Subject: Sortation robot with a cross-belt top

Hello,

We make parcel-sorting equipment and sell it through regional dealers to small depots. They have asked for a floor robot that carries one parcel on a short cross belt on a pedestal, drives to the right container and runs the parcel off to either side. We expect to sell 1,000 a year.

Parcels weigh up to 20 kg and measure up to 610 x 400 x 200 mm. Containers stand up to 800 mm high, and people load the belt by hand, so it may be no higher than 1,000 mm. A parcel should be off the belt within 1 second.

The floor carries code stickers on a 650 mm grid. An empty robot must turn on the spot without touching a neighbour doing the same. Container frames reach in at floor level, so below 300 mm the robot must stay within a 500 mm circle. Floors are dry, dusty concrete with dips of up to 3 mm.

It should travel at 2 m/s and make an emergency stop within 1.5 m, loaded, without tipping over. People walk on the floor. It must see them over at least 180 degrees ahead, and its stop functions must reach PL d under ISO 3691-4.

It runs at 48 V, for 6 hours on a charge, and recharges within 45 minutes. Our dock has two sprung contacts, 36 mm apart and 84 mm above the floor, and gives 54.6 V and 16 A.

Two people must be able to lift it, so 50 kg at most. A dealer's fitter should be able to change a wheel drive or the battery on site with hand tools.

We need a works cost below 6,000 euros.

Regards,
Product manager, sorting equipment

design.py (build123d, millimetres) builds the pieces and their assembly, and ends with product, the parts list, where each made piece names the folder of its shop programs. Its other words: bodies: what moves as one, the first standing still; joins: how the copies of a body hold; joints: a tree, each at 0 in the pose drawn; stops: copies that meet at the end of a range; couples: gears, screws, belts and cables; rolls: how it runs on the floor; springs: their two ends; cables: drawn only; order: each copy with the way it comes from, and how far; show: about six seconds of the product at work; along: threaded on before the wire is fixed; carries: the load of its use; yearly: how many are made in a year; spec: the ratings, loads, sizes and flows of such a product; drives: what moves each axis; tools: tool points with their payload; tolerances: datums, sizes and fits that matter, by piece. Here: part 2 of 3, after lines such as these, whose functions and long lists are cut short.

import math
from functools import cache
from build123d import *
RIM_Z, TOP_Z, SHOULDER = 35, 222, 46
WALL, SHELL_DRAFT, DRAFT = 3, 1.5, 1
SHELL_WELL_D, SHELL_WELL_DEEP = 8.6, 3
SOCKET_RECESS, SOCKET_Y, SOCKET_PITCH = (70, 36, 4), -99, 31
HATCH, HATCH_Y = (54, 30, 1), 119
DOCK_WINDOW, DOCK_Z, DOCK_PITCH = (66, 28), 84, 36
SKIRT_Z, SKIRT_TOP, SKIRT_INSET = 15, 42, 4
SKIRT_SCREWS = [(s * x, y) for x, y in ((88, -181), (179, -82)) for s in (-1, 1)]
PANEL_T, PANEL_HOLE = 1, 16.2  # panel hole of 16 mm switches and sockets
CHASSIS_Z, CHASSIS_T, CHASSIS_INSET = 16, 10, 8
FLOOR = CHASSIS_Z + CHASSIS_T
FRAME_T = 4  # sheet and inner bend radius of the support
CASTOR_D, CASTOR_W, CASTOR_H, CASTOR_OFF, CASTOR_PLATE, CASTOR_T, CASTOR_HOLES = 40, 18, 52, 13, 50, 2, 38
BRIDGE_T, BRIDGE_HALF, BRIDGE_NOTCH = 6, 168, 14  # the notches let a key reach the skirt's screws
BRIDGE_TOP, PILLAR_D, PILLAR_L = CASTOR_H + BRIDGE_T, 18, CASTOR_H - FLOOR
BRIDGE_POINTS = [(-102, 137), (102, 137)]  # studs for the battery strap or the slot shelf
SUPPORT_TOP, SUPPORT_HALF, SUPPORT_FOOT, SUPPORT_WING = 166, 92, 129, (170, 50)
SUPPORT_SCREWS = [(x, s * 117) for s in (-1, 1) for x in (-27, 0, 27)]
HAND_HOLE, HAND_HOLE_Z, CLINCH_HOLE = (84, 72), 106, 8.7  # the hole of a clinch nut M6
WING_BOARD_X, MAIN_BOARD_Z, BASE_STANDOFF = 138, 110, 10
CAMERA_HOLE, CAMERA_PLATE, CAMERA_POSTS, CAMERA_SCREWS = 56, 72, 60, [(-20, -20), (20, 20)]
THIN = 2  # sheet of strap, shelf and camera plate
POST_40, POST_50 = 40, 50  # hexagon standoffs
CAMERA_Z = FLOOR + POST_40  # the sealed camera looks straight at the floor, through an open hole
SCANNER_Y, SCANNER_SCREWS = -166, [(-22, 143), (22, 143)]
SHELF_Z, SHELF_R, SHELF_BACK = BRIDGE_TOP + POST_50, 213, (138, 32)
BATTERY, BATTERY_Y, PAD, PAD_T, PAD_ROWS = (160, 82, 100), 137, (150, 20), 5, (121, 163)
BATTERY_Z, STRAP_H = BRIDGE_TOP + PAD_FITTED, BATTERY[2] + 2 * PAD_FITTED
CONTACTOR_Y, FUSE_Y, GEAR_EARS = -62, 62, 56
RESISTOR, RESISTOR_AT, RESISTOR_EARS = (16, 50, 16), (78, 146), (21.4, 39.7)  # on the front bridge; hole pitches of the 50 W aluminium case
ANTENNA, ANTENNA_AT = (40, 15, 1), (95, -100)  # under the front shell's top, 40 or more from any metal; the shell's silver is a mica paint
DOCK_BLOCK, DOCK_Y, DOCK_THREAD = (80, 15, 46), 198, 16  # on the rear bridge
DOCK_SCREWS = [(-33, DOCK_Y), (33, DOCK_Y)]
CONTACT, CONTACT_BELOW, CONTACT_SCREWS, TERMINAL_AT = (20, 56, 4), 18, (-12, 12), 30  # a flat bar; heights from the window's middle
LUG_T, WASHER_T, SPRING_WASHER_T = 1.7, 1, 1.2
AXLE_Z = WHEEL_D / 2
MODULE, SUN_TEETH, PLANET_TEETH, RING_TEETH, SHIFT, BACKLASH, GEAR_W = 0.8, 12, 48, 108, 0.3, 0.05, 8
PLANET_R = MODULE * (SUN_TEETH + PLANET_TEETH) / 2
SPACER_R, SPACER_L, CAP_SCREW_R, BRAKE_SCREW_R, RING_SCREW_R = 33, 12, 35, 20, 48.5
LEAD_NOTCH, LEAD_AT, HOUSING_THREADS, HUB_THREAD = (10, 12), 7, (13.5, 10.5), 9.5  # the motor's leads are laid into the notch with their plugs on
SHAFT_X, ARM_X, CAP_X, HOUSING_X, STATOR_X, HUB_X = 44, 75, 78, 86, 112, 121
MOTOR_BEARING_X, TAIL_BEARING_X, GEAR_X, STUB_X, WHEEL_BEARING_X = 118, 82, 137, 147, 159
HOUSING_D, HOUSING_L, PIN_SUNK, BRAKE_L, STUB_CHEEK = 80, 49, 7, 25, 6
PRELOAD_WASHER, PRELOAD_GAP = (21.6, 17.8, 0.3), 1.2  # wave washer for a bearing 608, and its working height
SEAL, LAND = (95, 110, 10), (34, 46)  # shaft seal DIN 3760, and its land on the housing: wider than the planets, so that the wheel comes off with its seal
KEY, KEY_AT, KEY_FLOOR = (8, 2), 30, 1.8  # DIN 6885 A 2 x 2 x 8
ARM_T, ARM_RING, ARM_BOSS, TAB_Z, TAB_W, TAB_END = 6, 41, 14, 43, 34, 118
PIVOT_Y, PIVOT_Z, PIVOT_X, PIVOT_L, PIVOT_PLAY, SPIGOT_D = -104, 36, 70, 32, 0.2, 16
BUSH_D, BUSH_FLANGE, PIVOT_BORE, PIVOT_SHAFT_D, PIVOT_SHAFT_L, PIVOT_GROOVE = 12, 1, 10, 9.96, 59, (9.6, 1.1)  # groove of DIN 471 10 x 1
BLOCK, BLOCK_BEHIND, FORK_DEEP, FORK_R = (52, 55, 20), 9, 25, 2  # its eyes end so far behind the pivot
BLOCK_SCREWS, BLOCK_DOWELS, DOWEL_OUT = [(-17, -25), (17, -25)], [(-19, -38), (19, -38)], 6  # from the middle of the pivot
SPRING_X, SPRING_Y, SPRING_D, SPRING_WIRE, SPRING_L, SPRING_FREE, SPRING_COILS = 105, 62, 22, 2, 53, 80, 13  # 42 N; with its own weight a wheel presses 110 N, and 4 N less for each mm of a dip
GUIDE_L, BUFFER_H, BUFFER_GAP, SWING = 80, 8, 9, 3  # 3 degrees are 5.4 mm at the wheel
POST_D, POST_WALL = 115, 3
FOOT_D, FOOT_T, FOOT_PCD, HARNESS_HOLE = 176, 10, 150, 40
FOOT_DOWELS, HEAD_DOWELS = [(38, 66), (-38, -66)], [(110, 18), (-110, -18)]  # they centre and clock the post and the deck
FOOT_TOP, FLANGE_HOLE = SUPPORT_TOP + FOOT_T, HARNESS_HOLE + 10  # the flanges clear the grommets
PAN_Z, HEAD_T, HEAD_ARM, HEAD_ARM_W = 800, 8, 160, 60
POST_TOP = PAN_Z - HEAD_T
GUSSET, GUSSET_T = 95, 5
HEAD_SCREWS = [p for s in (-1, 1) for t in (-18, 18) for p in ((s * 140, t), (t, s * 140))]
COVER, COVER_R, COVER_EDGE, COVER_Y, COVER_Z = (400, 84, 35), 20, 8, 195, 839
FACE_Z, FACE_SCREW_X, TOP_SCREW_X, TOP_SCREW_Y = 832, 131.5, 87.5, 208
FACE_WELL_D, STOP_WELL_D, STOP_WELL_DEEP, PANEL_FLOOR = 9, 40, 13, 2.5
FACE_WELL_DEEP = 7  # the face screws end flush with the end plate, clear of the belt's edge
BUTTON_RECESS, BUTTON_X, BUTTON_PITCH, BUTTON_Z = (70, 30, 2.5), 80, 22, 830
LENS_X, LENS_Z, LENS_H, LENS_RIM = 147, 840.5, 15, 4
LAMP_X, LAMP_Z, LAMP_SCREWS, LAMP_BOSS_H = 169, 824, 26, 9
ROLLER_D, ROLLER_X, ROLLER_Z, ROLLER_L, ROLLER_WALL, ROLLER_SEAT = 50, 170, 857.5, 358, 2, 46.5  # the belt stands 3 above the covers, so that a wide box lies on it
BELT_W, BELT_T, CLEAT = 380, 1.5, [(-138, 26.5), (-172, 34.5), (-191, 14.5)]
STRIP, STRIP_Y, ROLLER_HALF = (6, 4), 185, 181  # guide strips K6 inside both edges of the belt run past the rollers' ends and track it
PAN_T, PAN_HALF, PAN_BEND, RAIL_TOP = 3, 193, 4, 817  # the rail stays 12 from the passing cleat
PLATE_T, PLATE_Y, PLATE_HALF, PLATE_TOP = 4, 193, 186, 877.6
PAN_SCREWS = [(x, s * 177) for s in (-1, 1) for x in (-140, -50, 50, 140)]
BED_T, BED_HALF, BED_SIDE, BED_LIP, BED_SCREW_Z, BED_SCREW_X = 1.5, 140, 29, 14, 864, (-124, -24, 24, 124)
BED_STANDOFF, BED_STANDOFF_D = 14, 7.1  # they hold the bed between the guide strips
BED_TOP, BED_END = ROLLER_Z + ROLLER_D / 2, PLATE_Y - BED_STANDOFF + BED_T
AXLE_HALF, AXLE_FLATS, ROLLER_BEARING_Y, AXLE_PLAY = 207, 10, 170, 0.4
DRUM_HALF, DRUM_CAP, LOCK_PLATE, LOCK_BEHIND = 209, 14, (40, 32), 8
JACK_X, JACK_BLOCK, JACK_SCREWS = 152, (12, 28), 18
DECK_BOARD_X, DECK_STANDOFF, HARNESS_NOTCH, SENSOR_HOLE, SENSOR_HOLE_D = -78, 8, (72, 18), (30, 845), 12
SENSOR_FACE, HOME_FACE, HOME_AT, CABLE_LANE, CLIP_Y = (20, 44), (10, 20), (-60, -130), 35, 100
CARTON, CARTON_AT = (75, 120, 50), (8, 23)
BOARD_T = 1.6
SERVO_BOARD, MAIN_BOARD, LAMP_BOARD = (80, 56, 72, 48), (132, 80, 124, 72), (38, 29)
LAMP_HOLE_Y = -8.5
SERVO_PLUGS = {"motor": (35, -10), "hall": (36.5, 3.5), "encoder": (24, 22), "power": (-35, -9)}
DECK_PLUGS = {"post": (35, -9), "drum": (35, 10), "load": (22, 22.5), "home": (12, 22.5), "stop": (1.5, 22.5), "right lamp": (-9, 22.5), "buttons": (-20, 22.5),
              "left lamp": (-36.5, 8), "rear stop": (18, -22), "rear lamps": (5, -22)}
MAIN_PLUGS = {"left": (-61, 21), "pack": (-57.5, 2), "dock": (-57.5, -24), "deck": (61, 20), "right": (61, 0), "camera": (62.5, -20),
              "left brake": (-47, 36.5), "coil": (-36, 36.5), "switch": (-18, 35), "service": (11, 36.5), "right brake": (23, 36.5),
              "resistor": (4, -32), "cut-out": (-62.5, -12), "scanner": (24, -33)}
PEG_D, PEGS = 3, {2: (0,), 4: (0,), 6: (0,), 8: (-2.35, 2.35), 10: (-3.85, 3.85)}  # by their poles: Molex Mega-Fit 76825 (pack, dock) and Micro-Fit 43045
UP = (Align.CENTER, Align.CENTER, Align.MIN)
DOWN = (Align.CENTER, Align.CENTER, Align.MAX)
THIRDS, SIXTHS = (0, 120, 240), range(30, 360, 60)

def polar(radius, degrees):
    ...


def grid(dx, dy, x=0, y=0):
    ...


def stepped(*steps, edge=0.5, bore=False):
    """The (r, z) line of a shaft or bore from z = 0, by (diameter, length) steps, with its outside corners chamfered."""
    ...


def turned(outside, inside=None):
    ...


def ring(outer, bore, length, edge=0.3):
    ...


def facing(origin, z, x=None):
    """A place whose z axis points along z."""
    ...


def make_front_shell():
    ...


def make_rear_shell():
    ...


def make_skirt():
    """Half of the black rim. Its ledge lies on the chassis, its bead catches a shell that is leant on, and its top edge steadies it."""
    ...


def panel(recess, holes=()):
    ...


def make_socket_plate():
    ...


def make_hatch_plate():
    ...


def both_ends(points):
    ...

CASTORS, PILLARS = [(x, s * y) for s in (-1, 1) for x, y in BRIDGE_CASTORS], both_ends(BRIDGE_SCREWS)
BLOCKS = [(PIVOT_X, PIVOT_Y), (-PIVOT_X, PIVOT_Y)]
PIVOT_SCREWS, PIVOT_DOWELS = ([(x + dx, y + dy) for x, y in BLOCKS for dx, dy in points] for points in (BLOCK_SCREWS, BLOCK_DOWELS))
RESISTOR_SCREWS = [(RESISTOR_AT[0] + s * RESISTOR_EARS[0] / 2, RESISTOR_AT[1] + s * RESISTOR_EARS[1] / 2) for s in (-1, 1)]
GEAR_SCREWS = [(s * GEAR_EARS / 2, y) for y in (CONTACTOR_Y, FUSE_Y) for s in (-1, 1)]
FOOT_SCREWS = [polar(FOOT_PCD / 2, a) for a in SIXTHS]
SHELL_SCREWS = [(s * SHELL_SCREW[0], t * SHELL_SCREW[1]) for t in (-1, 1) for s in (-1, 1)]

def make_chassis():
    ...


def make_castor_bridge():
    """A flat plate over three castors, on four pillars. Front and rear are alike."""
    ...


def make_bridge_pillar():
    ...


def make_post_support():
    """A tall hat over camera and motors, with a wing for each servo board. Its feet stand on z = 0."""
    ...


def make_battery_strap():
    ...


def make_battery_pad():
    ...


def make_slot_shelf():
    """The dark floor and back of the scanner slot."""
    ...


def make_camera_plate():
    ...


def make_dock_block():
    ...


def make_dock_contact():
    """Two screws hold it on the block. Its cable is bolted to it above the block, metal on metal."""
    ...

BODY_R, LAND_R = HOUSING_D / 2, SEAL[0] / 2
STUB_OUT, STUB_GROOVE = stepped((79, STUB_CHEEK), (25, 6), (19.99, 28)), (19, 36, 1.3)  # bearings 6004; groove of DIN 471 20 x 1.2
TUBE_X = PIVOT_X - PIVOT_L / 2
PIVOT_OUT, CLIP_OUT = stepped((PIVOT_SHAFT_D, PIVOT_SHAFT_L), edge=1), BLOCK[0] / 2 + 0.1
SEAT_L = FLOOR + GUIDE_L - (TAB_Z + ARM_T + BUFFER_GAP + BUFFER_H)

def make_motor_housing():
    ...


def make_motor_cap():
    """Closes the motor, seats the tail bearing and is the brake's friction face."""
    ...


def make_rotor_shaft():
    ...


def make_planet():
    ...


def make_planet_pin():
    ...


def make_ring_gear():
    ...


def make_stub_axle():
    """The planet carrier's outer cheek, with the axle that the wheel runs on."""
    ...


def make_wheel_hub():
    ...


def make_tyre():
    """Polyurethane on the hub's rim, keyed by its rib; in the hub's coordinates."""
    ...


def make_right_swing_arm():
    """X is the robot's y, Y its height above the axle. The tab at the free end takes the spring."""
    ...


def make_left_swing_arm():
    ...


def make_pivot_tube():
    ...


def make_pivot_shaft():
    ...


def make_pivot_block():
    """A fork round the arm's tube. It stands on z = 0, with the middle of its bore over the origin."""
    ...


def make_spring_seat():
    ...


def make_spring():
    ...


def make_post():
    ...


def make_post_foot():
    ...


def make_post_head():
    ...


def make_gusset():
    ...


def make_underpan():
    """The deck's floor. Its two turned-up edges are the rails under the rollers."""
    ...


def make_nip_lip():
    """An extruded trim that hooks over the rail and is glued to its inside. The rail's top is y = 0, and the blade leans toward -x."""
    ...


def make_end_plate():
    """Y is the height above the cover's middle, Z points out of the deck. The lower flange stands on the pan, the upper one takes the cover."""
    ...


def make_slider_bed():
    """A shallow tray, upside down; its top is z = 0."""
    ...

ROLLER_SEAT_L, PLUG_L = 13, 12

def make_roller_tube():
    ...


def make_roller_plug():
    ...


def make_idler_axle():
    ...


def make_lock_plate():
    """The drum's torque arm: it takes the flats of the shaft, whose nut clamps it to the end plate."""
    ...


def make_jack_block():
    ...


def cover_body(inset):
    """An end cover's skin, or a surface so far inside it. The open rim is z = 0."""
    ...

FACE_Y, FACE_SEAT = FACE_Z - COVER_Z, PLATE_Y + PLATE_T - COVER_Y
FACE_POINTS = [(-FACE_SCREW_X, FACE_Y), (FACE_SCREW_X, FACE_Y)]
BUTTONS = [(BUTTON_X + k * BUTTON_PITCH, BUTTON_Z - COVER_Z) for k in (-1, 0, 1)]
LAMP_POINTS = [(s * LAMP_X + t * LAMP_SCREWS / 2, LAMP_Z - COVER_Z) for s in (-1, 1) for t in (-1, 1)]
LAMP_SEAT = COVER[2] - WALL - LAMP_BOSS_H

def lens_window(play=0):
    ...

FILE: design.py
def cover_recesses():
    """What the mould's cavity sinks into a cover's face."""
    with BuildPart() as cuts:
        face = Plane.XY.offset(COVER[2])
        for points, d, deep in (([(0, FACE_Y)], STOP_WELL_D, STOP_WELL_DEEP), (FACE_POINTS, FACE_WELL_D, FACE_WELL_DEEP)):
            with BuildSketch(face):
                with Locations(*points):
                    Circle(d / 2)
            extrude(amount=-deep, taper=DRAFT)
        with BuildSketch(face):
            with Locations(*FACE_POINTS):
                Circle(5.2 / 2)
        extrude(amount=FACE_SEAT - COVER[2], taper=0.6)
        with Locations((0, FACE_Y, COVER[2])):
            Cylinder(PANEL_HOLE / 2, STOP_WELL_DEEP + PANEL_FLOOR, align=DOWN)
        with BuildSketch(face):
            with Locations((BUTTON_X, FACE_Y)):
                RectangleRounded(*BUTTON_RECESS[:2], 1.5)
        extrude(amount=-BUTTON_RECESS[2], taper=DRAFT)
        with Locations(*[(x, y, COVER[2]) for x, y in BUTTONS]):
            Cylinder(PANEL_HOLE / 2, BUTTON_RECESS[2] + PANEL_FLOOR, align=DOWN)
    return cuts.part


def moulded_cover():
    skin, room, recesses, window = cover_body(0), cover_body(WALL), cover_recesses(), lens_window()
    with BuildPart() as part:
        add(skin)
        add(room, mode=Mode.SUBTRACT)
        for points, d, low in (
            ([(0, FACE_Y)], STOP_WELL_D + 4.4, COVER[2] - STOP_WELL_DEEP - PANEL_FLOOR),
            (FACE_POINTS, FACE_WELL_D + 4, COVER[2] - FACE_WELL_DEEP - PANEL_FLOOR),
            (FACE_POINTS, 8.6, FACE_SEAT),
            (LAMP_POINTS, 6, LAMP_SEAT),
        ):
            with BuildSketch(Plane.XY.offset(low)):
                with Locations(*points):
                    Circle(d / 2)
            extrude(amount=COVER[2] - 1 - low, taper=-DRAFT)
        with BuildSketch(Plane.XY.offset(COVER[2] - BUTTON_RECESS[2] - PANEL_FLOOR)):
            with Locations((BUTTON_X, FACE_Y)):
                RectangleRounded(BUTTON_RECESS[0] + 5, BUTTON_RECESS[1] + 5, 4)
        extrude(amount=WALL, taper=-DRAFT)
        add(recesses, mode=Mode.SUBTRACT)
        with Locations(*[(x, y, LAMP_SEAT) for x, y in LAMP_POINTS]):
            Cylinder(2.3 / 2, LAMP_BOSS_H, align=UP, mode=Mode.SUBTRACT)
        add(window, mode=Mode.SUBTRACT)
        mirror(window, Plane.YZ, mode=Mode.SUBTRACT)
    return part.part


TOP_SCREW_Z = COVER_Z + COVER[1] / 2 - 0.3
TOP_HOLES = [(s * TOP_SCREW_X, TOP_SCREW_Z - COVER_Z, TOP_SCREW_Y - COVER_Y) for s in (-1, 1)]


def make_end_cover():
    blank, sink = moulded_cover(), turned([(1.7, -WALL - 1), (1.7, -1.66), (3.86, 0.5)])
    with BuildPart() as part:
        add(blank)
        with Locations(*[facing(p, (0, 1, 0)) for p in TOP_HOLES]):
            add(sink, mode=Mode.SUBTRACT)
    return part.part


def make_corner_lens():
    """The piece of the cover's wall that its window leaves out; y = 0 is its own middle."""
    skin, room, window = cover_body(0), cover_body(WALL), lens_window(0.15)
    with BuildPart() as part:
        with Locations((0, COVER_Z - LENS_Z)):
            add(skin)
            add(room, mode=Mode.SUBTRACT)
            add(window, mode=Mode.INTERSECT)
    return part.part


def make_button_plate():
    return panel(BUTTON_RECESS, [(x - BUTTON_X, y - FACE_Y) for x, y in BUTTONS])


def make_blank_plate():
    return panel(BUTTON_RECESS)  # closes the rear cover's recess


def make_stop_plate():
    with BuildPart() as part:
        Cylinder(STOP_WELL_D / 2 - 0.6, PANEL_T, align=UP)
        Hole(PANEL_HOLE / 2)
    return part.part


# ================================================================ boards
def board(size, holes, plugs=None, **poles):
    with BuildPart() as part:
        with BuildSketch():
            RectangleRounded(size[0], size[1], 2)
            with Locations(*holes):
                Circle(3.2 / 2, mode=Mode.SUBTRACT)
            for name, count in poles.items():
                with Locations(*[(plugs[name][0], plugs[name][1] + aside) for aside in PEGS[count]]):
                    Circle(PEG_D / 2, mode=Mode.SUBTRACT)
        extrude(amount=BOARD_T)
    return part.part


SERVO_HOLES, MAIN_HOLES = grid(*SERVO_BOARD[2:]), grid(*MAIN_BOARD[2:])
LAMP_HOLES = [(s * LAMP_SCREWS / 2, LAMP_HOLE_Y) for s in (-1, 1)]


def make_servo_board():
    return board(SERVO_BOARD, SERVO_HOLES, SERVO_PLUGS, power=8, motor=6)


def make_deck_board():
    return board(SERVO_BOARD, SERVO_HOLES, DECK_PLUGS, post=10, drum=8)


def make_main_board():
    return board(MAIN_BOARD, MAIN_HOLES, MAIN_PLUGS, pack=4, dock=2, deck=10, left=8, right=8, switch=4)


def make_lamp_board():
    return board(LAMP_BOARD, LAMP_HOLES)


# ================================================================ bought parts
@cache
def screw(kind, d, length):
    """Cap (ISO 4762), button (ISO 7380) or countersunk (ISO 10642) socket screw."""
    shank = [(0.39 * d, -length), (d / 2, -length + 0.11 * d)]
    if kind == "cap":
        head = {3: 5.5, 4: 7, 5: 8.5, 6: 10, 8: 13}[d] / 2
        line, key = [(d / 2, 0), (head, 0), (head, 0.9 * d), (0.9 * head, d)], {3: 2.5, 4: 3, 5: 4, 6: 5, 8: 6}[d]
    else:
        head, key = (0.95 * d if d < 6 else 5.25), {3: 2, 4: 2.5, 5: 3, 6: 4}[d]
        dome_line = [(d / 2, 0), (head, 0), (head, 0.08 * d), (0.85 * head, 0.28 * d), (0.45 * head, 0.55 * d)]
        line = dome_line if kind == "button" else [(d / 2, -0.62 * d), (1.12 * d, 0)]
    blank = turned(shank + line)
    with BuildPart() as part:
        add(blank)
        with BuildSketch(Plane.XY.offset(line[-1][1])):
            RegularPolygon(key / 2, 6, major_radius=False)
        extrude(amount=-(0.55 if kind == "cap" else 0.38) * d, mode=Mode.SUBTRACT)
    return part.part


def make_hex_screw(d, length, flats, head):
    shank = turned([(0.39 * d, -length), (d / 2, -length + 0.11 * d), (d / 2, 0)])
    with BuildPart() as part:
        with BuildSketch():
            RegularPolygon(flats / 2, 6, major_radius=False)
        extrude(amount=head)
        add(shank)
    return part.part


def make_tapping_screw(length=9.5):
    blank = turned([(0.3, -length), (1.45, 2.3 - length), (1.45, 0), (2.75, 0), (2.75, 1.4), (1.8, 2.4)])
    with BuildPart() as part:
        add(blank)
        with Locations((0, 0, 2.4)):
            Box(2.8, 0.6, 2.6, mode=Mode.SUBTRACT)
            Box(0.6, 2.8, 2.6, mode=Mode.SUBTRACT)
    return part.part


def make_shoulder_screw():
    blank = turned(stepped((6, 11), (7.98, GUIDE_L), (13, 5.5), edge=0.2))
    with BuildPart() as part:
        with Locations((0, 0, -11)):
            add(blank)
        with BuildSketch(Plane.XY.offset(GUIDE_L + 5.5)):
            RegularPolygon(2, 6, major_radius=False)
        extrude(amount=-3.3, mode=Mode.SUBTRACT)
    return part.part


def make_nut(d, flats, high):
    with BuildPart() as part:
        with BuildSketch():
            RegularPolygon(flats / 2, 6, major_radius=False)
            Circle(d / 2, mode=Mode.SUBTRACT)
        extrude(amount=high)
    return part.part


def make_lock_nut(d, flats, high, with_collar):
    nut, collar = make_nut(d, flats, high), turned([(0.47 * flats, high), (0.4 * flats, with_collar)], [(d / 2, high), (d / 2, with_collar)])
    with BuildPart() as part:
        add([nut, collar])
    return part.part


def make_standoff(length, stud=True):
    with BuildPart() as part:
        with BuildSketch():
            RegularPolygon(3.5, 6, major_radius=False)
        extrude(amount=length)
        Cylinder(2, 8 if stud else 10, align=DOWN if stud else UP, mode=Mode.ADD if stud else Mode.SUBTRACT)
        with Locations((0, 0, length)):
            Hole(2, 10)
    return part.part


def make_clinch_nut(d, shank, body, high):
    return turned([(shank / 2, -0.9), (shank / 2, 0), (body / 2, 0), (body / 2, high)], [(d / 2, -0.9), (d / 2, high)])


def make_clinch_stud():
    return turned([(2, 0), (2, 14.52), (1.56, 15)])


def make_clinch_standoff(length, d=3, outer=4.2):
    return turned([(outer / 2, 0), (outer / 2, length)], [(d / 2, 0), (d / 2, length)])


def make_dowel(length):
    return turned(stepped((5.01, length), edge=0.4))


def make_ring_terminal():
    with BuildPart() as part:
        with BuildSketch():
            SlotCenterPoint((2.5, 0), (0, 0), 8.5)
            Circle(5.3 / 2, mode=Mode.SUBTRACT)
        extrude(amount=LUG_T)
        with BuildSketch(Plane.YZ.offset(7.5)):
            with Locations((0, 2.45)):
                Circle(2.4)
                Circle(1.55, mode=Mode.SUBTRACT)
        extrude(amount=8.25)
    return part.part


def make_lead_sleeve():
    with BuildPart() as part:
        wide, deep = LEAD_NOTCH
        for long, across, low, high in ((deep, wide, 0, 9), (deep, wide + 4, 9, 10.5), (deep - 3.2, wide, -1.3, 0), (deep - 3.2, wide + 3, -2.5, -1.3)):  # the lips hold it in the notch
            with Locations((deep, 0, low)):
                Box(long, across, high - low, align=(Align.MAX, Align.CENTER, Align.MIN))
        with Locations((LEAD_AT, 0)):
            Hole(7 / 2)
    return part.part


def make_brake_resistor():
    wide, long, high = RESISTOR
    with BuildPart() as part:
        Box(*RESISTOR, align=UP)
        with Locations(*[(s * wide / 2, 0, z) for s in (-1, 1) for z in (6, 9.5, 13)]):
            Box(2, long, 1.6, mode=Mode.SUBTRACT)  # fins
        with Locations(*[(s * RESISTOR_EARS[0] / 2, s * RESISTOR_EARS[1] / 2) for s in (-1, 1)]):
            Box(8, 8, 2, align=UP)
            Hole(3.2 / 2)
        with Locations(facing((0, 0, high / 2), (0, 1, 0))):
            Cylinder(1.2, long + 20)  # terminals
        with Locations((0, 0, high)):
            Box(8, 20, 4, align=UP)  # thermal cut-out
    return part.part


def make_antenna():
    with BuildPart() as part:
        Box(*ANTENNA, align=DOWN)
        fillet(part.edges().filter_by(Axis.Z), 1.5)
    return part.part


@cache
def bearing(bore, outer, width):
    """Inner and outer ring of a sealed ball bearing."""
    split_at = bore + 0.32 * (outer - bore)
    lip = outer / 2 - 0.09 * (outer - bore)
    seals = [(lip, 0), (lip, 0.3), (split_at / 2 + 0.2, 0.3), (split_at / 2 + 0.2, width - 0.3), (lip, width - 0.3), (lip, width)]
    return ring(split_at, bore, width), turned(stepped((outer, width), edge=0.3), seals)


def make_circlip(outer, bore, thick, gap):
    with BuildPart() as part:
        Cylinder(outer / 2, thick, align=UP)
        Hole(bore / 2)
        with Locations((outer / 2, 0)):
            Box(outer, gap, 3 * thick, mode=Mode.SUBTRACT)
    return part.part


def make_shaft_circlip(seat, thick, band, lug, gap, eye):
    """DIN 471, as it lies in a groove of diameter seat."""
    inner, across = seat / 2, gap / 2 + lug / 2
    with BuildPart() as part:
        with BuildSketch() as flat:
            with Locations((0, 0.2 * band)):
                Circle(inner + 0.8 * band)
            with Locations((-across, -0.6 * inner), (across, -0.6 * inner)):
                Rectangle(lug, inner + lug, align=(Align.CENTER, Align.MAX))
            Circle(inner + lug, mode=Mode.INTERSECT)
            Circle(inner, mode=Mode.SUBTRACT)
            Rectangle(gap, inner + 2 * lug, align=(Align.CENTER, Align.MAX), mode=Mode.SUBTRACT)
            fillet(flat.vertices(), 0.15 * band)
            down = math.sqrt((inner + lug / 2) ** 2 - across**2)
            with Locations((-across, -down), (across, -down)):
                Circle(eye / 2, mode=Mode.SUBTRACT)  # for the pliers
        extrude(amount=thick)
    return part.part


def make_preload_spring():
    """A washer with three waves, 2.06 high when free. Its crests press the bearing's outer ring."""
    outer, inner, thick = PRELOAD_WASHER
    wave = (PRELOAD_GAP + 0.04 - thick) / 2
    rim = lambda d: Edge.make_spline([(*polar(d / 2, a), wave + wave * math.cos(math.radians(3 * a))) for a in range(0, 360, 10)], periodic=True)
    underside = Face.make_surface_from_curves(rim(inner), rim(outer))
    with BuildPart() as part:
        extrude(underside, amount=thick, dir=(0, 0, 1))
    return part.part


def make_shaft_seal():
    inside = [(1, 0), (1, 2), (0, 5), (1, 8), (3, 8), (3, 3), (5.5, 3), (5.5, SEAL[2])]
    return turned(stepped(SEAL[1:]), [(LAND_R + r, z) for r, z in inside])


def make_bush():
    return turned([(5.8, -11), (6, -10.4), (6, 0), (9, 0), (9, 1)], [(5, -11), (5, 1)])


def make_key():
    with BuildPart() as part:
        with BuildSketch():
            SlotOverall(*KEY)
        extrude(amount=2)
    return part.part


def make_stator():
    """Frameless motor 60 x 10: the stack, with its end face on z = 0."""
    blank = ring(60, 43, 10)
    with BuildPart() as part:
        add(blank)
        with PolarLocations(21.5, 18):
            Box(2.4, 1.2, 30, mode=Mode.SUBTRACT)
    return part.part


def make_windings():
    head = ring(56.4, 45.6, 4.5, 1.3)
    with BuildPart() as part:
        with Locations((0, 0, -4.5), (0, 0, 10)):
            add(head)
        with Locations((0, 0, -4.5), (0, 0, 14.5)):
            with PolarLocations(25.5, 18):
                Box(8, 0.9, 6.7, mode=Mode.SUBTRACT)
    return part.part


def make_hall_board():
    with BuildPart() as part:
        with Locations((0, 0, 14.5)):
            Cylinder(27.5, 1.2, align=UP)
            Cylinder(21.9, 1.2, align=UP, mode=Mode.SUBTRACT)
            Box(60, 60, 9, align=(Align.MAX, Align.CENTER, Align.CENTER), mode=Mode.SUBTRACT)
        with Locations((0, 0, 10.2)):
            with PolarLocations(22.15, 3, -12, 36):
                Box(1, 2.8, 5, align=UP)
    return part.part


def make_magnets(outer, bore, length, poles, inside=False):
    blank = ring(outer, bore, length)
    with BuildPart() as part:
        add(blank)
        with PolarLocations((bore if inside else outer) / 2, poles):
            Box(3, 0.5, 2 * length + 2, mode=Mode.SUBTRACT)
    return part.part


def make_brake_body():
    with BuildPart() as part:
        with Locations((0, 0, 6.6)):
            Cylinder(23, BRAKE_L - 6.6, align=UP)
        chamfer(part.edges().group_by(Axis.Z)[-1], 0.5)
        with PolarLocations(BRAKE_SCREW_R, 3):
            Cylinder(2.5, 8, align=UP)
            Hole(1.6)
        with Locations(*[(*polar(BRAKE_SCREW_R, a + 60), BRAKE_L) for a in THIRDS]):
            Hole(1.5, 6)  # for the encoder
        Hole(5.75)
    return part.part


def make_brake_plate():
    with BuildPart() as part:
        with Locations((0, 0, 4.1)):
            Cylinder(22.5, 2.5, align=UP)
        Hole(5.75)
        with PolarLocations(BRAKE_SCREW_R, 3):
            Hole(2.7)
    return part.part


def make_brake_disc():
    blank = turned([(16.5, 0.05), (16.5, 4.05), (5.25, 4.05), (5.25, 8)], [(3, 0.05), (3, 8)])
    with BuildPart() as part:
        add(blank)
        Box(4, 2, 20, align=(Align.MIN, Align.CENTER, Align.CENTER), mode=Mode.SUBTRACT)
    return part.part


def make_encoder_case():
    """Its ears lie between the brake's screws. It is centred on the shaft with its maker's gauge before they are screwed down."""
    blank = turned([(16, 0), (16, 11), (15, 12)], [(4, 0), (4, 2), (14, 2), (14, 10.5), (0, 10.5), (0, 12)])
    with BuildPart() as part:
        add(blank)
        with BuildSketch():
            with PolarLocations(BRAKE_SCREW_R - 3, 3, 60):
                SlotCenterToCenter(6, 7)
            with PolarLocations(BRAKE_SCREW_R, 3, 60):
                Circle(1.7, mode=Mode.SUBTRACT)
        extrude(amount=2)
    return part.part


def make_encoder_disc():
    return turned([(5, 2.5), (5, 5), (13, 5), (13, 5.8), (5, 5.8), (5, 8.5)], [(3.01, 2.5), (3.01, 8.5)])


def make_castor_plate():
    pin = turned([(4, -11.5), (5.5, -10.1), (3.5, -10.1), (3.5, -4.9), (14, -4.9), (16, -CASTOR_T)])
    with BuildPart() as part:
        Box(CASTOR_PLATE, CASTOR_PLATE, CASTOR_T, align=DOWN)
        fillet(part.edges().filter_by(Axis.Z), 5)
        with GridLocations(CASTOR_HOLES, CASTOR_HOLES, 2, 2):
            Hole(4.5 / 2)
        add(pin)
    return part.part


CASTOR_AXLE = (0, CASTOR_OFF, CASTOR_D / 2 - CASTOR_H)


def make_castor_fork():
    with BuildPart() as part:
        with BuildSketch(Plane.YZ):
            Polygon((-16, -8), (-16, -13), (CASTOR_OFF - 5, CASTOR_AXLE[2] - 6), (CASTOR_OFF + 7, CASTOR_AXLE[2] - 6), (CASTOR_OFF + 7, CASTOR_AXLE[2]), (16, -8), align=None)
        extrude(amount=CASTOR_W / 2 + 3.5, both=True)
        with Locations((0, 0, -10)):
            Box(CASTOR_W + 3, 3 * CASTOR_D, CASTOR_H, align=DOWN, mode=Mode.SUBTRACT)
        with Locations((0, 0, -5)):
            Cylinder(16, 3, align=DOWN)
        Hole(3.55)
        with Locations(facing(CASTOR_AXLE, (1, 0, 0))):
            Cylinder(3, CASTOR_W + 12)
    return part.part


def make_castor_wheel():
    with BuildPart() as part:
        with Locations(facing(CASTOR_AXLE, (1, 0, 0))):
            Cylinder(CASTOR_D / 2, CASTOR_W)
        fillet(part.edges().filter_by(GeomType.CIRCLE), 3)
        with Locations(facing(CASTOR_AXLE, (1, 0, 0))):
            Cylinder(7, CASTOR_W + 2.8)
            Hole(3.05)
    return part.part


def make_battery():
    with BuildPart() as part:
        Box(*BATTERY, align=UP)
        fillet(part.edges(), 4)
        with Locations((-BATTERY[0] / 2, -27, 78)):
            Box(12, 16, 30)  # keyed socket
    return part.part


def make_scanner():
    head = turned([(27, 48), (27, 54), (24, 56), (26, 72), (27, 73), (27, 82), (23, 86)])
    with BuildPart() as part:
        Box(60, 60, 48, align=UP)
        fillet(part.edges().filter_by(Axis.Z), 6)
        add(head)
        with Locations(*[(x, -y - SCANNER_Y) for x, y in SCANNER_SCREWS]):
            Hole(1.5, 6)
    return part.part


def make_camera():
    light = turned([(20, -10), (20, 0)], [(12, -10), (9, -4), (7, -4), (7, -9), (0, -9), (0, 0)])
    with BuildPart() as part:
        Box(48, 48, 24, align=UP)
        fillet(part.edges().filter_by(Axis.Z), 2)
        add(light)
        with Locations(*CAMERA_SCREWS):
            Hole(1.5, 6)
    return part.part


def switchgear(wide, high):
    """A case with two fixing ears and two terminal studs."""
    with BuildPart() as part:
        Box(44, wide, high, align=UP)
        fillet(part.edges().filter_by(Axis.Z), 3)
        with BuildSketch():
            SlotCenterToCenter(GEAR_EARS, 12)
            with GridLocations(GEAR_EARS, 1, 2, 1):
                Circle(4.5 / 2, mode=Mode.SUBTRACT)
        extrude(amount=3)
        with Locations((-12, 0, high), (12, 0, high)):
            Cylinder(4, 6, align=UP)
    return part.part


def make_panel_socket():
    return turned([(7, -22), (7, -16), (8, -16), (8, 0), (11, 0), (11, 2), (9, 2), (9, 6)], [(0, -22), (0, 0), (6, 0), (6, 6)])


def make_dust_cap():
    blank = turned([(11.5, 2), (11.5, 6), (9.5, 8)], [(8.7, 2), (8.7, 6), (0, 6), (0, 8)])
    with BuildPart() as part:
        add(blank)
        with Locations(Location((0, 0, 6), (0, 0, 45))):
            with Locations((12, 0, 0)):
                Box(5, 7, 2, align=DOWN)  # finger tab
        with BuildSketch(Plane((0, 0, 0), (1, -1, 0), (-1, -1, 0))):
            Polygon((10, 4.5), (15, 4.5), (16, 0.2), (17.5, 0.2), (17, 6), (10, 6), align=None)  # tether
        extrude(amount=1.8, both=True)
    return part.part


def make_panel_nut():
    blank = ring(20, 16, 3)
    with BuildPart() as part:
        add(blank)
        with PolarLocations(10.3, 12):
            Hole(0.8)
    return part.part


def make_button_body():
    return turned([(7, -22), (7, -14), (8, -14), (8, 0), (9, 0), (9, 0.8), (7.4, 2)], [(0, -22), (0, -3), (6.8, -3), (6.8, -2), (6.1, -2), (6.1, 2)])


def make_button():
    return turned([(6.7, -3), (6.7, -2), (6, -2), (6, 2.2), (4, 2.9), (1, 3.2)])


def make_stop_body():
    blank = turned([(7.5, -19.5), (7.5, -10), (8, -10), (8, 0), (10, 0), (10, 5), (6, 5), (6, 9)])
    with BuildPart() as part:
        add(blank)
        with Locations((0, 0, -19.5)):
            Box(12, 8, 5, align=DOWN)  # keyed socket, entered from above
    return part.part


def make_stop_head():
    with BuildPart() as part:
        with BuildSketch(Plane.XZ) as section:
            with BuildLine():
                Polyline((0, 20), (0, 9), (15, 9), (15, 17.5))
                RadiusArc((15, 17.5), (0, 20), -46.3)
            make_face()
            fillet([v for v in section.vertices() if v.X > 14 and v.Y > 10], 2.5)
        revolve(axis=Axis.Z)
    return part.part


def make_drum_stator():
    """The motor roller's fixed part: its shaft, with flats, threads and the socket for its cable."""
    end, inside = DRUM_HALF - PLATE_Y, ROLLER_HALF - DRUM_CAP - 0.2
    blank = turned(stepped((12, end), (17, PLATE_Y - inside), (38, 2 * inside), (17, PLATE_Y - inside), (12, end)))
    with BuildPart() as part:
        with Locations((0, 0, -DRUM_HALF)):
            add(blank)
        with Locations(*[(s * (AXLE_FLATS / 2 + 2), 0, z) for s in (-1, 1) for z in (-DRUM_HALF, DRUM_HALF)]):
            Box(4, 14, 2 * end, mode=Mode.SUBTRACT)
        with Locations((0, 0, DRUM_HALF)):
            Hole(7.5 / 2, 8)
    return part.part


def make_drum_shell():
    bore = stepped((17.06, DRUM_CAP), (39, 2 * (ROLLER_HALF - DRUM_CAP)), (17.06, DRUM_CAP), bore=True)
    return turned(stepped_at(-ROLLER_HALF, stepped((ROLLER_D, 2 * ROLLER_HALF))), stepped_at(-ROLLER_HALF, bore))


def make_belt():
    """An endless belt with one low wave across it, which keeps the load from rolling off, and a guide strip inside each edge."""
    with BuildPart() as part:
        with BuildSketch(Plane.XZ):
            with BuildSketch(mode=Mode.PRIVATE) as wave:
                Polygon(*CLEAT, (-ROLLER_X, 0), align=None)
                fillet(wave.vertices().sort_by(Axis.Y)[-1], 14)
            SlotCenterToCenter(2 * ROLLER_X, ROLLER_D + 2 * BELT_T)
            add(wave.sketch)
            SlotCenterToCenter(2 * ROLLER_X, ROLLER_D, mode=Mode.SUBTRACT)
        extrude(amount=BELT_W / 2, both=True)
        with BuildSketch(Plane.YZ, mode=Mode.PRIVATE) as strips:
            with Locations(*[(s * STRIP_Y, -ROLLER_D / 2) for s in (-1, 1)]):
                Trapezoid(*STRIP, 76, align=(Align.CENTER, Align.MIN))
        for turn in (Rot(0, 0, 0), Rot(0, 180, 0)):
            extrude(turn * strips.sketch, amount=ROLLER_X, both=True)
            revolve(turn * Pos(-ROLLER_X) * strips.sketch, Axis((turn * Pos(-ROLLER_X)).position, (0, 1, 0)), 180)
    return part.part


def make_grommet(hole, panel, wall):
    r = hole / 2
    return turned([(r + wall, -2), (r + wall, 0), (r, 0), (r, panel), (r + wall, panel), (r + wall, panel + 2)], stepped_at(-2, stepped((hole - 2 * wall, panel + 4), edge=wall / 2, bore=True)))


def stepped_at(z, line):
    return [(r, h + z) for r, h in line]


def make_flat_sensor(face):
    with BuildPart() as part:
        Box(face[0] + 12, face[1] + 12, 8, align=DOWN)
        Box(*face, BED_T - 0.3, align=UP)
        fillet(part.edges().filter_by(Axis.Z), 3)
    return part.part


def make_cable_clip():
    with BuildPart() as part:
        with BuildSketch(Plane.XZ):
            Rectangle(24, 1, align=UP[1:])
            with Locations((0, 5)):
                RectangleRounded(17, 10, 3)
                RectangleRounded(14.6, 8, 2, mode=Mode.SUBTRACT)
        extrude(amount=6, both=True)
    return part.part


def make_carton():
    with BuildPart() as part:
        Box(*CARTON, align=UP)
        with Locations((0, 0, 1.5)):
            Box(*(v - 3 for v in CARTON), align=UP, mode=Mode.SUBTRACT)
        with Locations(*[(0, s * (CARTON[1] / 2 - 4), CARTON[2]) for s in (-1, 1)]):
            Box(22, 5, 4, mode=Mode.SUBTRACT)  # slots of the locking tabs
        with Locations(facing((CARTON[0] / 2, 0, 1.5), (1, 0, 0))):
            Cylinder(11, 2.4, mode=Mode.SUBTRACT)  # thumb notch
        with Locations(*[(CARTON[0] / 2, s * (CARTON[1] / 2 - 2.5), 0) for s in (-1, 1)]):
            Box(2.4, 2, CARTON[2] - 1.5, align=UP, mode=Mode.SUBTRACT)  # seams beside the lid's flap
    return part.part


# ================================================================ places
SIDES, NAMED = (1, -1), {1: "right", -1: "left"}
ENDS = (facing((0, 0, COVER_Z), (0, -1, 0)), Rot(0, 0, 180) * facing((0, 0, COVER_Z), (0, -1, 0)))  # front, rear
COVERS, PLATES = [end * Pos(0, 0, COVER_Y) for end in ENDS], [end * Pos(0, 0, PLATE_Y) for end in ENDS]
BRIDGES = (Rot(0, 0, 180) * Pos(0, 0, CASTOR_H), Pos(0, 0, CASTOR_H))
ROLLERS = (ROLLER_X, -ROLLER_X)  # drum, idler
UNDER = Rot(180, 0, 0)
WING_Z = SUPPORT_TOP - FRAME_T + BASE_STANDOFF
SERVO_PLACES = [*[Pos(s * WING_BOARD_X, 0, WING_Z) * Rot(0, 0, 90) for s in SIDES], PLATES[1] * Pos(DECK_BOARD_X, 0, DECK_STANDOFF) * Rot(0, 0, 180)]
DECK_PLACE = PLATES[0] * Pos(DECK_BOARD_X, 0, DECK_STANDOFF)
MAIN_PLACE = facing((0, FRAME_T - SUPPORT_HALF - BASE_STANDOFF, MAIN_BOARD_Z), (0, -1, 0))
LAMP_PLACES = [c * Pos(s * LAMP_X, LAMP_Z - COVER_Z - LAMP_HOLE_Y, LAMP_SEAT - BOARD_T) for c in COVERS for s in (-1, 1)]
SOCKET_Z = TOP_Z - SOCKET_RECESS[2] + PANEL_T
SOCKETS = [Pos(s * SOCKET_PITCH / 2, SOCKET_Y, SOCKET_Z) for s in (-1, 1)]
STOPS = [c * Pos(0, FACE_Y, COVER[2] - STOP_WELL_DEEP + PANEL_T) for c in COVERS]
PUSHES = [COVERS[0] * Pos(x, y, COVER[2] - BUTTON_RECESS[2] + PANEL_T) for x, y in BUTTONS]
JACKS, LOCKS = ([p * Pos(s * JACK_X, ROLLER_Z - COVER_Z, PLATE_T) * Rot(0, 0, 90 - 90 * s) for p, s in zip(PLATES, sides)] for sides in ((-1, 1), (1, -1)))  # at the idler, at the drum
CONTACTS = [facing((s * DOCK_PITCH / 2, DOCK_Y + DOCK_BLOCK[1] / 2, DOCK_Z), (0, 1, 0), (-1, 0, 0)) for s in SIDES]
TERMINALS = [c * Pos(0, TERMINAL_AT) * Rot(0, 0, 90) * UNDER for c in CONTACTS]
TAB_TOP, GUIDE_TOP = TAB_Z + ARM_T, FLOOR + GUIDE_L


def on_axle(x, inward=False, radius=0, angles=(0,), turn=0):
    """Places on both drives, right first: so far from the middle, z outward or inward, x up."""
    flip = UNDER if inward else Location()
    return [facing((s * x, 0, AXLE_Z), (s, 0, 0)) * Pos(*polar(radius, a)) * flip * Rot(0, 0, turn) for s in SIDES for a in angles]


def on_pivot(x, way=1):
    return [facing((s * x, PIVOT_Y, PIVOT_Z), (s * way, 0, 0)) for s in SIDES]


def on_spring(z):
    return [Pos(s * SPRING_X, SPRING_Y, z) for s in SIDES]


def on_roller(x, y, way=1):
    return facing((x, y, ROLLER_Z), (0, way, 0), (0, 0, 1))


def idler_ends(y):
    return [on_roller(-ROLLER_X, way * y, way) for way in (-1, 1)]


def at(points, z, turn=Location()):
    return [Pos(x, y, z) * turn for x, y in points]


def each(places, piece):
    return [place * piece for place in places]


if __name__ == "__main__":
    b608, b6001, b6004 = bearing(8, 22, 7), bearing(12, 28, 8), bearing(20, 42, 12)
    castors, planets = at(CASTORS, CASTOR_H), on_axle(GEAR_X + 1, False, PLANET_R, THIRDS)
    wheel_bearings = [p * Pos(0, 0, z) for p in on_axle(WHEEL_BEARING_X) for z in (0, 12)]
    bed_screws = [p * Pos(x, BED_SCREW_Z - COVER_Z) for p in PLATES for x in BED_SCREW_X]
    board_holes = [p * Pos(x, y) for p, holes in (*[(p, SERVO_HOLES) for p in SERVO_PLACES[:2]], (MAIN_PLACE, MAIN_HOLES), (DECK_PLACE, SERVO_HOLES), (SERVO_PLACES[2], SERVO_HOLES)) for x, y in holes]
    assembly = Compound(children=[
        Pos(0, 0, CHASSIS_Z) * make_chassis(),  # Chassis-1
        Pos(0, 0, RIM_Z) * make_front_shell(),  # Front shell-1
        Pos(0, 0, RIM_Z) * make_rear_shell(),  # Rear shell-1

        *each([Pos(0, 0, SKIRT_Z) * Rot(0, 0, a) for a in (0, 180)], make_skirt()),  # Skirt
        *each(at(both_ends(SKIRT_SCREWS), FLOOR + WALL), screw("button", 4, 10)),  # Skirt screw
        *each(at(SHELL_SCREWS, FOOT_TOP), make_standoff(POST_40)),  # Shell standoff
        *each(at(SHELL_SCREWS, TOP_Z - SHELL_WELL_DEEP), screw("button", 4, 10)),  # Shell screw
        Pos(0, SOCKET_Y, SOCKET_Z - PANEL_T) * make_socket_plate(),  # Socket plate-1
        SOCKETS[0] * make_panel_socket(),  # Main switch-1
        SOCKETS[1] * make_panel_socket(),  # Service socket-1
        *each(SOCKETS, make_dust_cap()),  # Dust cap
        *each([p * Pos(0, 0, -PANEL_T - WALL - 3) for p in SOCKETS] + [p * Pos(0, 0, -PANEL_T - PANEL_FLOOR - 3) for p in STOPS + PUSHES], make_panel_nut()),  # Panel nut
        Pos(0, HATCH_Y, TOP_Z - HATCH[2]) * make_hatch_plate(),  # Hatch plate-1
        Pos(*ANTENNA_AT, TOP_Z - WALL) * make_antenna(),  # Antenna-1
        *each(BRIDGES, make_castor_bridge()),  # Castor bridge
        *each(at(PILLARS, FLOOR), make_bridge_pillar()),  # Bridge pillar
        *each(at(PILLARS, BRIDGE_TOP), screw("cap", 6, 40)),  # Bridge screw
        *each(castors, make_castor_plate()),  # Castor plate
        *each(castors, make_castor_fork()),  # Castor fork
        *each(castors, make_castor_wheel()),  # Castor wheel
        *each([c * Pos(x, y, -CASTOR_T) * UNDER for c in castors for x, y in grid(CASTOR_HOLES, CASTOR_HOLES)], screw("button", 4, 6)),  # Castor screw
        *each([b * Pos(x, y) for b in BRIDGES for x, y in BRIDGE_POINTS], make_clinch_stud()),  # Bridge stud
        Pos(0, 0, FLOOR) * make_post_support(),  # Post support-1
        *each(at(SUPPORT_SCREWS, FLOOR + FRAME_T), screw("cap", 8, 12)),  # Support screw
        Pos(0, BATTERY_Y, BATTERY_Z) * make_battery(),  # Battery-1
        *each([Pos(0, BATTERY_Y, BRIDGE_TOP + STRAP_H - PAD_T), *[Pos(0, y, BRIDGE_TOP) for y in PAD_ROWS]], make_battery_pad()),  # Battery pad
        Pos(0, BATTERY_Y, BRIDGE_TOP) * make_battery_strap(),  # Battery strap-1
        *each(at(BRIDGE_POINTS, BRIDGE_TOP + THIN), make_lock_nut(4, 7, 3.2, 5)),  # Strap nut
        Pos(0, DOCK_Y, BRIDGE_TOP) * make_dock_block(),  # Dock block-1
        *each(at(DOCK_SCREWS, CASTOR_H, UNDER), screw("button", 5, 20)),  # Dock screw
        *each(CONTACTS, make_dock_contact()),  # Dock contact
        *each([c * Pos(0, up, CONTACT[2]) for c in CONTACTS for up in CONTACT_SCREWS], screw("sunk", 4, 16)),  # Contact screw
        *each([c * Pos(0, TERMINAL_AT, CONTACT[2]) for c in CONTACTS], screw("button", 5, 16)),  # Terminal screw
        *each(TERMINALS, make_ring_terminal()),  # Ring terminal
        *each([t * Pos(0, 0, LUG_T) for t in TERMINALS], ring(10, 5.3, WASHER_T, 0.1)),  # Terminal washer
        *each([t * Pos(0, 0, LUG_T + WASHER_T) for t in TERMINALS], make_circlip(9.2, 5.6, SPRING_WASHER_T, 0.3)),  # Terminal spring washer
        *each([t * Pos(0, 0, LUG_T + WASHER_T + SPRING_WASHER_T) for t in TERMINALS], make_nut(5, 8, 4.7)),  # Contact nut
        Pos(0, SCANNER_Y, BRIDGE_TOP) * make_scanner(),  # Scanner-1
        *each(at([(x, -y) for x, y in SCANNER_SCREWS], CASTOR_H, UNDER), screw("cap", 3, 10)),  # Scanner screw
        BRIDGES[0] * Pos(*RESISTOR_AT, BRIDGE_T) * make_brake_resistor(),  # Brake resistor-1
        *each([BRIDGES[0] * Pos(x, y, BRIDGE_T + 2) for x, y in RESISTOR_SCREWS], screw("button", 3, 6)),  # Resistor screw
        *each(at([(x, -y) for x, y in BRIDGE_POINTS], BRIDGE_TOP), make_standoff(POST_50, False)),  # Shelf standoff
        Pos(0, 0, SHELF_Z) * make_slot_shelf(),  # Slot shelf-1
        *each(at([(x, -y) for x, y in BRIDGE_POINTS], SHELF_Z + THIN), screw("button", 4, 8)),  # Shelf screw
        *each(at(grid(CAMERA_POSTS, CAMERA_POSTS), FLOOR), make_standoff(POST_40)),  # Camera standoff
        Pos(0, 0, CAMERA_Z) * make_camera_plate(),  # Camera plate-1
        *each(at(grid(CAMERA_POSTS, CAMERA_POSTS), CAMERA_Z + THIN), screw("button", 4, 8)),  # Camera plate screw
        Pos(0, 0, CAMERA_Z + THIN) * make_camera(),  # Camera-1
        *each(at(CAMERA_SCREWS, CAMERA_Z, UNDER), screw("button", 3, 6)),  # Camera screw
        Pos(0, CONTACTOR_Y, FLOOR) * switchgear(34, 42),  # Contactor-1
        Pos(0, FUSE_Y, FLOOR) * switchgear(22, 22),  # Fuse holder-1
        *each(at(GEAR_SCREWS, FLOOR + 3), screw("button", 4, 10)),  # Switchgear screw
        *each(at(BLOCKS, FLOOR), make_pivot_block()),  # Pivot block
        *each(at(PIVOT_DOWELS, FLOOR - DOWEL_OUT), make_dowel(16)),  # Pivot dowel
        *each(at(PIVOT_SCREWS, FLOOR + BLOCK[2]), screw("button", 6, 30)),  # Pivot screw
        facing((ARM_X, 0, AXLE_Z), (1, 0, 0), (0, 1, 0)) * make_right_swing_arm(),  # Right swing arm-1
        facing((-ARM_X, 0, AXLE_Z), (1, 0, 0), (0, 1, 0)) * make_left_swing_arm(),  # Left swing arm-1
        *each(on_pivot(TUBE_X), make_pivot_tube()),  # Pivot tube
        *each([p for t in (-1, 1) for p in on_pivot(PIVOT_X + t * PIVOT_L / 2, t)], make_bush()),  # Pivot bush
        *each(on_pivot(PIVOT_X - PIVOT_SHAFT_L / 2), make_pivot_shaft()),  # Pivot shaft
        *each([p * Rot(0, 0, 90) for t in (-1, 1) for p in on_pivot(PIVOT_X + t * (CLIP_OUT + 0.05), t)], make_shaft_circlip(PIVOT_GROOVE[0], 1, 1.8, 3.3, 2.4, 1.5)),  # Pivot circlip
        *each(on_spring(TAB_TOP), make_spring()),  # Suspension spring
        *each(on_spring(GUIDE_TOP - SEAT_L), make_spring_seat()),  # Spring seat
        *each(on_spring(FLOOR), make_shoulder_screw()),  # Spring guide
        *each(on_spring(FLOOR) + on_spring(GUIDE_TOP - SEAT_L - BUFFER_H), ring(16, 7.7, BUFFER_H)),  # Buffer
        *each(on_axle(HOUSING_X), make_motor_housing()),  # Motor housing
        *each(on_axle(STATOR_X, True), make_stator()),  # Wheel stator
        *each(on_axle(STATOR_X, True), make_windings()),  # Wheel windings
        *each(on_axle(STATOR_X, True), make_hall_board()),  # Wheel Hall board
        *each(on_axle(STATOR_X - 12), make_magnets(41.8, 33, 14, 20)),  # Wheel rotor
        *each(on_axle(SHAFT_X), make_rotor_shaft()),  # Rotor shaft
        *each(on_axle(MOTOR_BEARING_X), b6001[0]),  # Motor bearing inner
        *each(on_axle(MOTOR_BEARING_X), b6001[1]),  # Motor bearing outer
        *each(on_axle(TAIL_BEARING_X), b608[0]),  # Tail bearing inner
        *each(on_axle(TAIL_BEARING_X), b608[1]),  # Tail bearing outer
        *each(on_axle(TAIL_BEARING_X - PRELOAD_GAP), make_preload_spring()),  # Preload spring
        *each(on_axle(CAP_X), make_motor_cap()),  # Motor cap
        *each([Pos(s * HOUSING_X, 0, AXLE_Z + 31) * Rot(0, 0, 90 - 90 * s) for s in SIDES], make_lead_sleeve()),  # Lead sleeve
        *each(on_axle(ARM_X, True, CAP_SCREW_R, SIXTHS), screw("cap", 4, 20)),  # Motor screw
        *each([p * facing((KEY_FLOOR, 0, KEY_AT), (1, 0, 0)) for p in on_axle(SHAFT_X)], make_key()),  # Brake key
        *each(on_axle(CAP_X, True), make_brake_body()),  # Brake body
        *each(on_axle(CAP_X, True), make_brake_plate()),  # Brake armature
        *each(on_axle(CAP_X, True), make_brake_disc()),  # Brake disc
        *each(on_axle(CAP_X - BRAKE_L, True), make_encoder_case()),  # Encoder case
        *each(on_axle(CAP_X - BRAKE_L, True), make_encoder_disc()),  # Encoder disc
        *each(on_axle(CAP_X - BRAKE_L, True, BRAKE_SCREW_R, THIRDS), screw("cap", 3, 30)),  # Brake screw
        *each(on_axle(CAP_X - BRAKE_L - 2, True, BRAKE_SCREW_R, (60, 180, 300)), screw("button", 3, 6)),  # Encoder screw
        *each(on_axle(HOUSING_X + HOUSING_L - PIN_SUNK, False, PLANET_R, THIRDS), make_planet_pin()),  # Planet pin
        *each(on_axle(GEAR_X, False, PLANET_R, THIRDS, 180 / PLANET_TEETH), make_planet()),  # Planet
        *each(planets, b608[0]),  # Planet bearing inner
        *each(planets, b608[1]),  # Planet bearing outer
        *each(on_axle(STUB_X - SPACER_L, False, SPACER_R, (60, 180, 300)), ring(10, 5.3, SPACER_L)),  # Carrier spacer
        *each(on_axle(STUB_X), make_stub_axle()),  # Stub axle
        *each(on_axle(STUB_X + STUB_CHEEK, False, SPACER_R, (60, 180, 300)), screw("sunk", 5, 30)),  # Carrier screw
        *each(on_axle(HUB_X), make_wheel_hub()),  # Wheel hub
        *each(on_axle(HUB_X), make_tyre()),  # Tyre
        *each(on_axle(GEAR_X), make_ring_gear()),  # Ring gear
        *each(on_axle(GEAR_X, True, RING_SCREW_R, SIXTHS), screw("cap", 4, 16)),  # Ring screw
        *each(wheel_bearings, b6004[0]),  # Wheel bearing inner
        *each(wheel_bearings, b6004[1]),  # Wheel bearing outer
        *each(on_axle(WHEEL_BEARING_X - 1.75), make_circlip(44.5, 37.2, 1.75, 7)),  # Hub circlip
        *each(on_axle(STUB_X + STUB_GROOVE[1]), make_shaft_circlip(STUB_GROOVE[0], 1.2, 2.6, 4, 3.6, 2)),  # Axle circlip
        *each(on_axle(HUB_X), make_shaft_seal()),  # Wheel seal
        Pos(0, 0, SUPPORT_TOP) * make_post_foot(),  # Post foot-1
        *each(at(FOOT_DOWELS, SUPPORT_TOP - FRAME_T) + at(HEAD_DOWELS, POST_TOP), make_dowel(12)),  # Post dowel
        *each(at(FOOT_SCREWS, FOOT_TOP), screw("cap", 6, 20)),  # Foot screw
        *each(at(FOOT_SCREWS, SUPPORT_TOP - FRAME_T, UNDER), make_clinch_nut(6, CLINCH_HOLE, 11, 4)),  # Foot nut
        Pos(0, 0, SUPPORT_TOP - FRAME_T) * make_grommet(HARNESS_HOLE, FRAME_T, 3),  # Support grommet-1
        Pos(0, 0, FOOT_TOP) * make_post(),  # Post-1
        Pos(0, 0, POST_TOP) * make_post_head(),  # Post head-1
        *each([Rot(0, 0, a) * facing((POST_D / 2, GUSSET_T / 2, POST_TOP), (0, -1, 0)) for a in (0, 90, 180, 270)], make_gusset()),  # Gusset
        Pos(0, 0, PAN_Z) * make_underpan(),  # Underpan-1
        *each([Rot(0, 0, a) * facing((PAN_HALF - PAN_T / 2, 0, RAIL_TOP), (0, -1, 0)) for a in (0, 180)], make_nip_lip()),  # Nip lip
        Pos(0, 0, PAN_Z) * make_grommet(HARNESS_HOLE, PAN_T, 3),  # Grommet-1
        PLATES[0] * Pos(SENSOR_HOLE[0], SENSOR_HOLE[1] - COVER_Z) * make_grommet(SENSOR_HOLE_D, PLATE_T, 1.5),  # Sensor grommet-1
        *each(at(HEAD_SCREWS, PAN_Z + PAN_T), screw("button", 6, 10)),  # Head screw
        *each(PLATES, make_end_plate()),  # End plate
        *each(at(PAN_SCREWS, PAN_Z, UNDER), screw("button", 4, 8)),  # Pan screw
        *each(at(grid(2 * CABLE_LANE, 2 * CLIP_Y), PAN_Z + PAN_T) + [Pos(0, -CLIP_Y, BED_TOP - BED_T) * UNDER], make_cable_clip()),  # Cable clip
        Pos(0, 0, BED_TOP) * make_slider_bed(),  # Slider bed-1
        *each([p * Pos(0, 0, -BED_STANDOFF) for p in bed_screws], make_clinch_standoff(BED_STANDOFF, 4, BED_STANDOFF_D)),  # Bed standoff
        *each([p * Pos(0, 0, PLATE_T) for p in bed_screws], screw("button", 4, 12)),  # Bed screw
        Pos(0, 0, BED_TOP - BED_T) * make_flat_sensor(SENSOR_FACE),  # Load sensor-1
        Pos(*HOME_AT, BED_TOP - BED_T) * make_flat_sensor(HOME_FACE),  # Home sensor-1
        on_roller(-ROLLER_X, -ROLLER_L / 2) * make_roller_tube(),  # Roller tube-1
        *each(idler_ends(ROLLER_L / 2 - PLUG_L), make_roller_plug()),  # Roller plug
        *each(idler_ends(ROLLER_BEARING_Y), b6001[0]),  # Roller bearing inner
        *each(idler_ends(ROLLER_BEARING_Y), b6001[1]),  # Roller bearing outer
        on_roller(-ROLLER_X, -AXLE_HALF) * make_idler_axle(),  # Idler axle-1
        on_roller(ROLLER_X, 0) * make_drum_stator(),  # Drum stator-1
        on_roller(ROLLER_X, 0) * make_drum_shell(),  # Drum shell-1
        *each(LOCKS, make_lock_plate()),  # Lock plate
        *each([p * Pos(0, s * JACK_SCREWS / 2, PLATE_T) for p in LOCKS for s in (-1, 1)], screw("button", 4, 8)),  # Lock screw
        *each([p * Pos(ROLLER_X - JACK_X, 0, PLATE_T) for p in LOCKS], make_nut(12, 18, 6)),  # Drum nut
        Pos(0, 0, ROLLER_Z) * make_belt(),  # Belt-1
        *each(JACKS, make_jack_block()),  # Jack block
        *each([j * Pos(0, s * JACK_SCREWS / 2, JACK_BLOCK[0]) for j in JACKS for s in (-1, 1)], screw("button", 4, 16)),  # Block screw
        *each([j * facing((ROLLER_X - 6 - 30 - JACK_X, 0, JACK_BLOCK[0] / 2), (-1, 0, 0), (0, 1, 0)) for j in JACKS], make_hex_screw(5, 30, 8, 3.5)),  # Jack screw
        *each([j * facing((-JACK_BLOCK[0] / 2, 0, JACK_BLOCK[0] / 2), (-1, 0, 0), (0, 1, 0)) for j in JACKS], make_nut(5, 8, 4.7)),  # Jack nut
        *each(COVERS, make_end_cover()),  # End cover
        *each([c * Pos(x, y, COVER[2] - FACE_WELL_DEEP) for c in COVERS for x, y in FACE_POINTS], screw("button", 4, 30)),  # Face screw
        *each([c * facing(p, (0, 1, 0)) for c in COVERS for p in TOP_HOLES], screw("sunk", 3, 8)),  # Top screw
        *each([c * Pos(0, LENS_Z - COVER_Z) * Rot(0, 0, a) for c in COVERS for a in (180, 0)], make_corner_lens()),  # Corner lens
        *each([p * Pos(0, 0, -PANEL_T) for p in STOPS], make_stop_plate()),  # Stop plate
        *each(STOPS, make_stop_body()),  # Stop switch
        *each(STOPS, make_stop_head()),  # Stop button
        COVERS[0] * Pos(BUTTON_X, FACE_Y, COVER[2] - BUTTON_RECESS[2]) * make_button_plate(),  # Button plate-1
        COVERS[1] * Pos(BUTTON_X, FACE_Y, COVER[2] - BUTTON_RECESS[2]) * make_blank_plate(),  # Blank plate-1
        *each(PUSHES, make_button_body()),  # Push switch
        *each(PUSHES, make_button()),  # Push button
        *each(LAMP_PLACES, make_lamp_board()),  # Lamp board
        *each([p * Pos(x, y) * UNDER for p in LAMP_PLACES for x, y in LAMP_HOLES], make_tapping_screw()),  # Lamp screw
        *each(SERVO_PLACES, make_servo_board()),  # Servo board
        MAIN_PLACE * make_main_board(),  # Main board-1
        DECK_PLACE * make_deck_board(),  # Deck board-1
        *each([p * Pos(0, 0, -BASE_STANDOFF) for p in board_holes[:12]], make_clinch_standoff(BASE_STANDOFF)),  # Base board standoff
        *each([p * Pos(0, 0, -DECK_STANDOFF) for p in board_holes[12:]], make_clinch_standoff(DECK_STANDOFF)),  # Deck board standoff
        *each([p * Pos(0, 0, BOARD_T) for p in board_holes], screw("button", 3, 6)),  # Board screw
        Pos(*CARTON_AT, BED_TOP + BELT_T) * make_carton(),  # Carton-1
    ])


# ================================================================ product
def n(name, *numbers):
    return [f"{name}-{k}" for k in numbers]


def of(name, index, count=1):
    """The index-th set (from 0) of count copies."""
    return n(name, *range(index * count + 1, (index + 1) * count + 1))


def made(material, finish, folder=None, **more):
    return {"folder": folder, "material": material, "finish": finish, **more}


def bought(name, finish=None, material=None, grams=None, **more):
    return {key: value for key, value in {"bought": name, "finish": finish, "material": material, "grams": grams, **more}.items() if value is not None}


def thread(male, d, pitch, start, end):
    return {"male": male, "d": d, "pitch": pitch, "from": start, "to": end}


def standoff(length, stud=True):
    threads = [thread(stud, 4, 0.7, [0, 0, 0], [0, 0, -8 if stud else 10]), thread(False, 4, 0.7, [0, 0, length], [0, 0, length - 10])]
    ends = "stud 8, thread 10 deep" if stud else "both threads 10 deep"
    return bought(f"nickel-plated brass pillar M4 x {length}, {ends}", "nickel", "brass C360", 0.34 * length, threads=threads)


STEEL, ALU, BLACK, SILVER, YELLOW = "mild steel S235", "aluminium 6061-T6", "black paint", "#c3c4c6 paint", "#e3b81f paint"
WHEEL_MOTOR = "frameless servo motor 60 x 10 with side leads, bore 33, 48 V 160 W, 0.5 N m, Hall sensors"
DRUM_MOTOR = "direct-drive motor roller 50 x 362, 48 V 115 W, 3 N m, Hall sensors, grip coat, shaft ends M12 x 1 with flats 10, socket in one end"
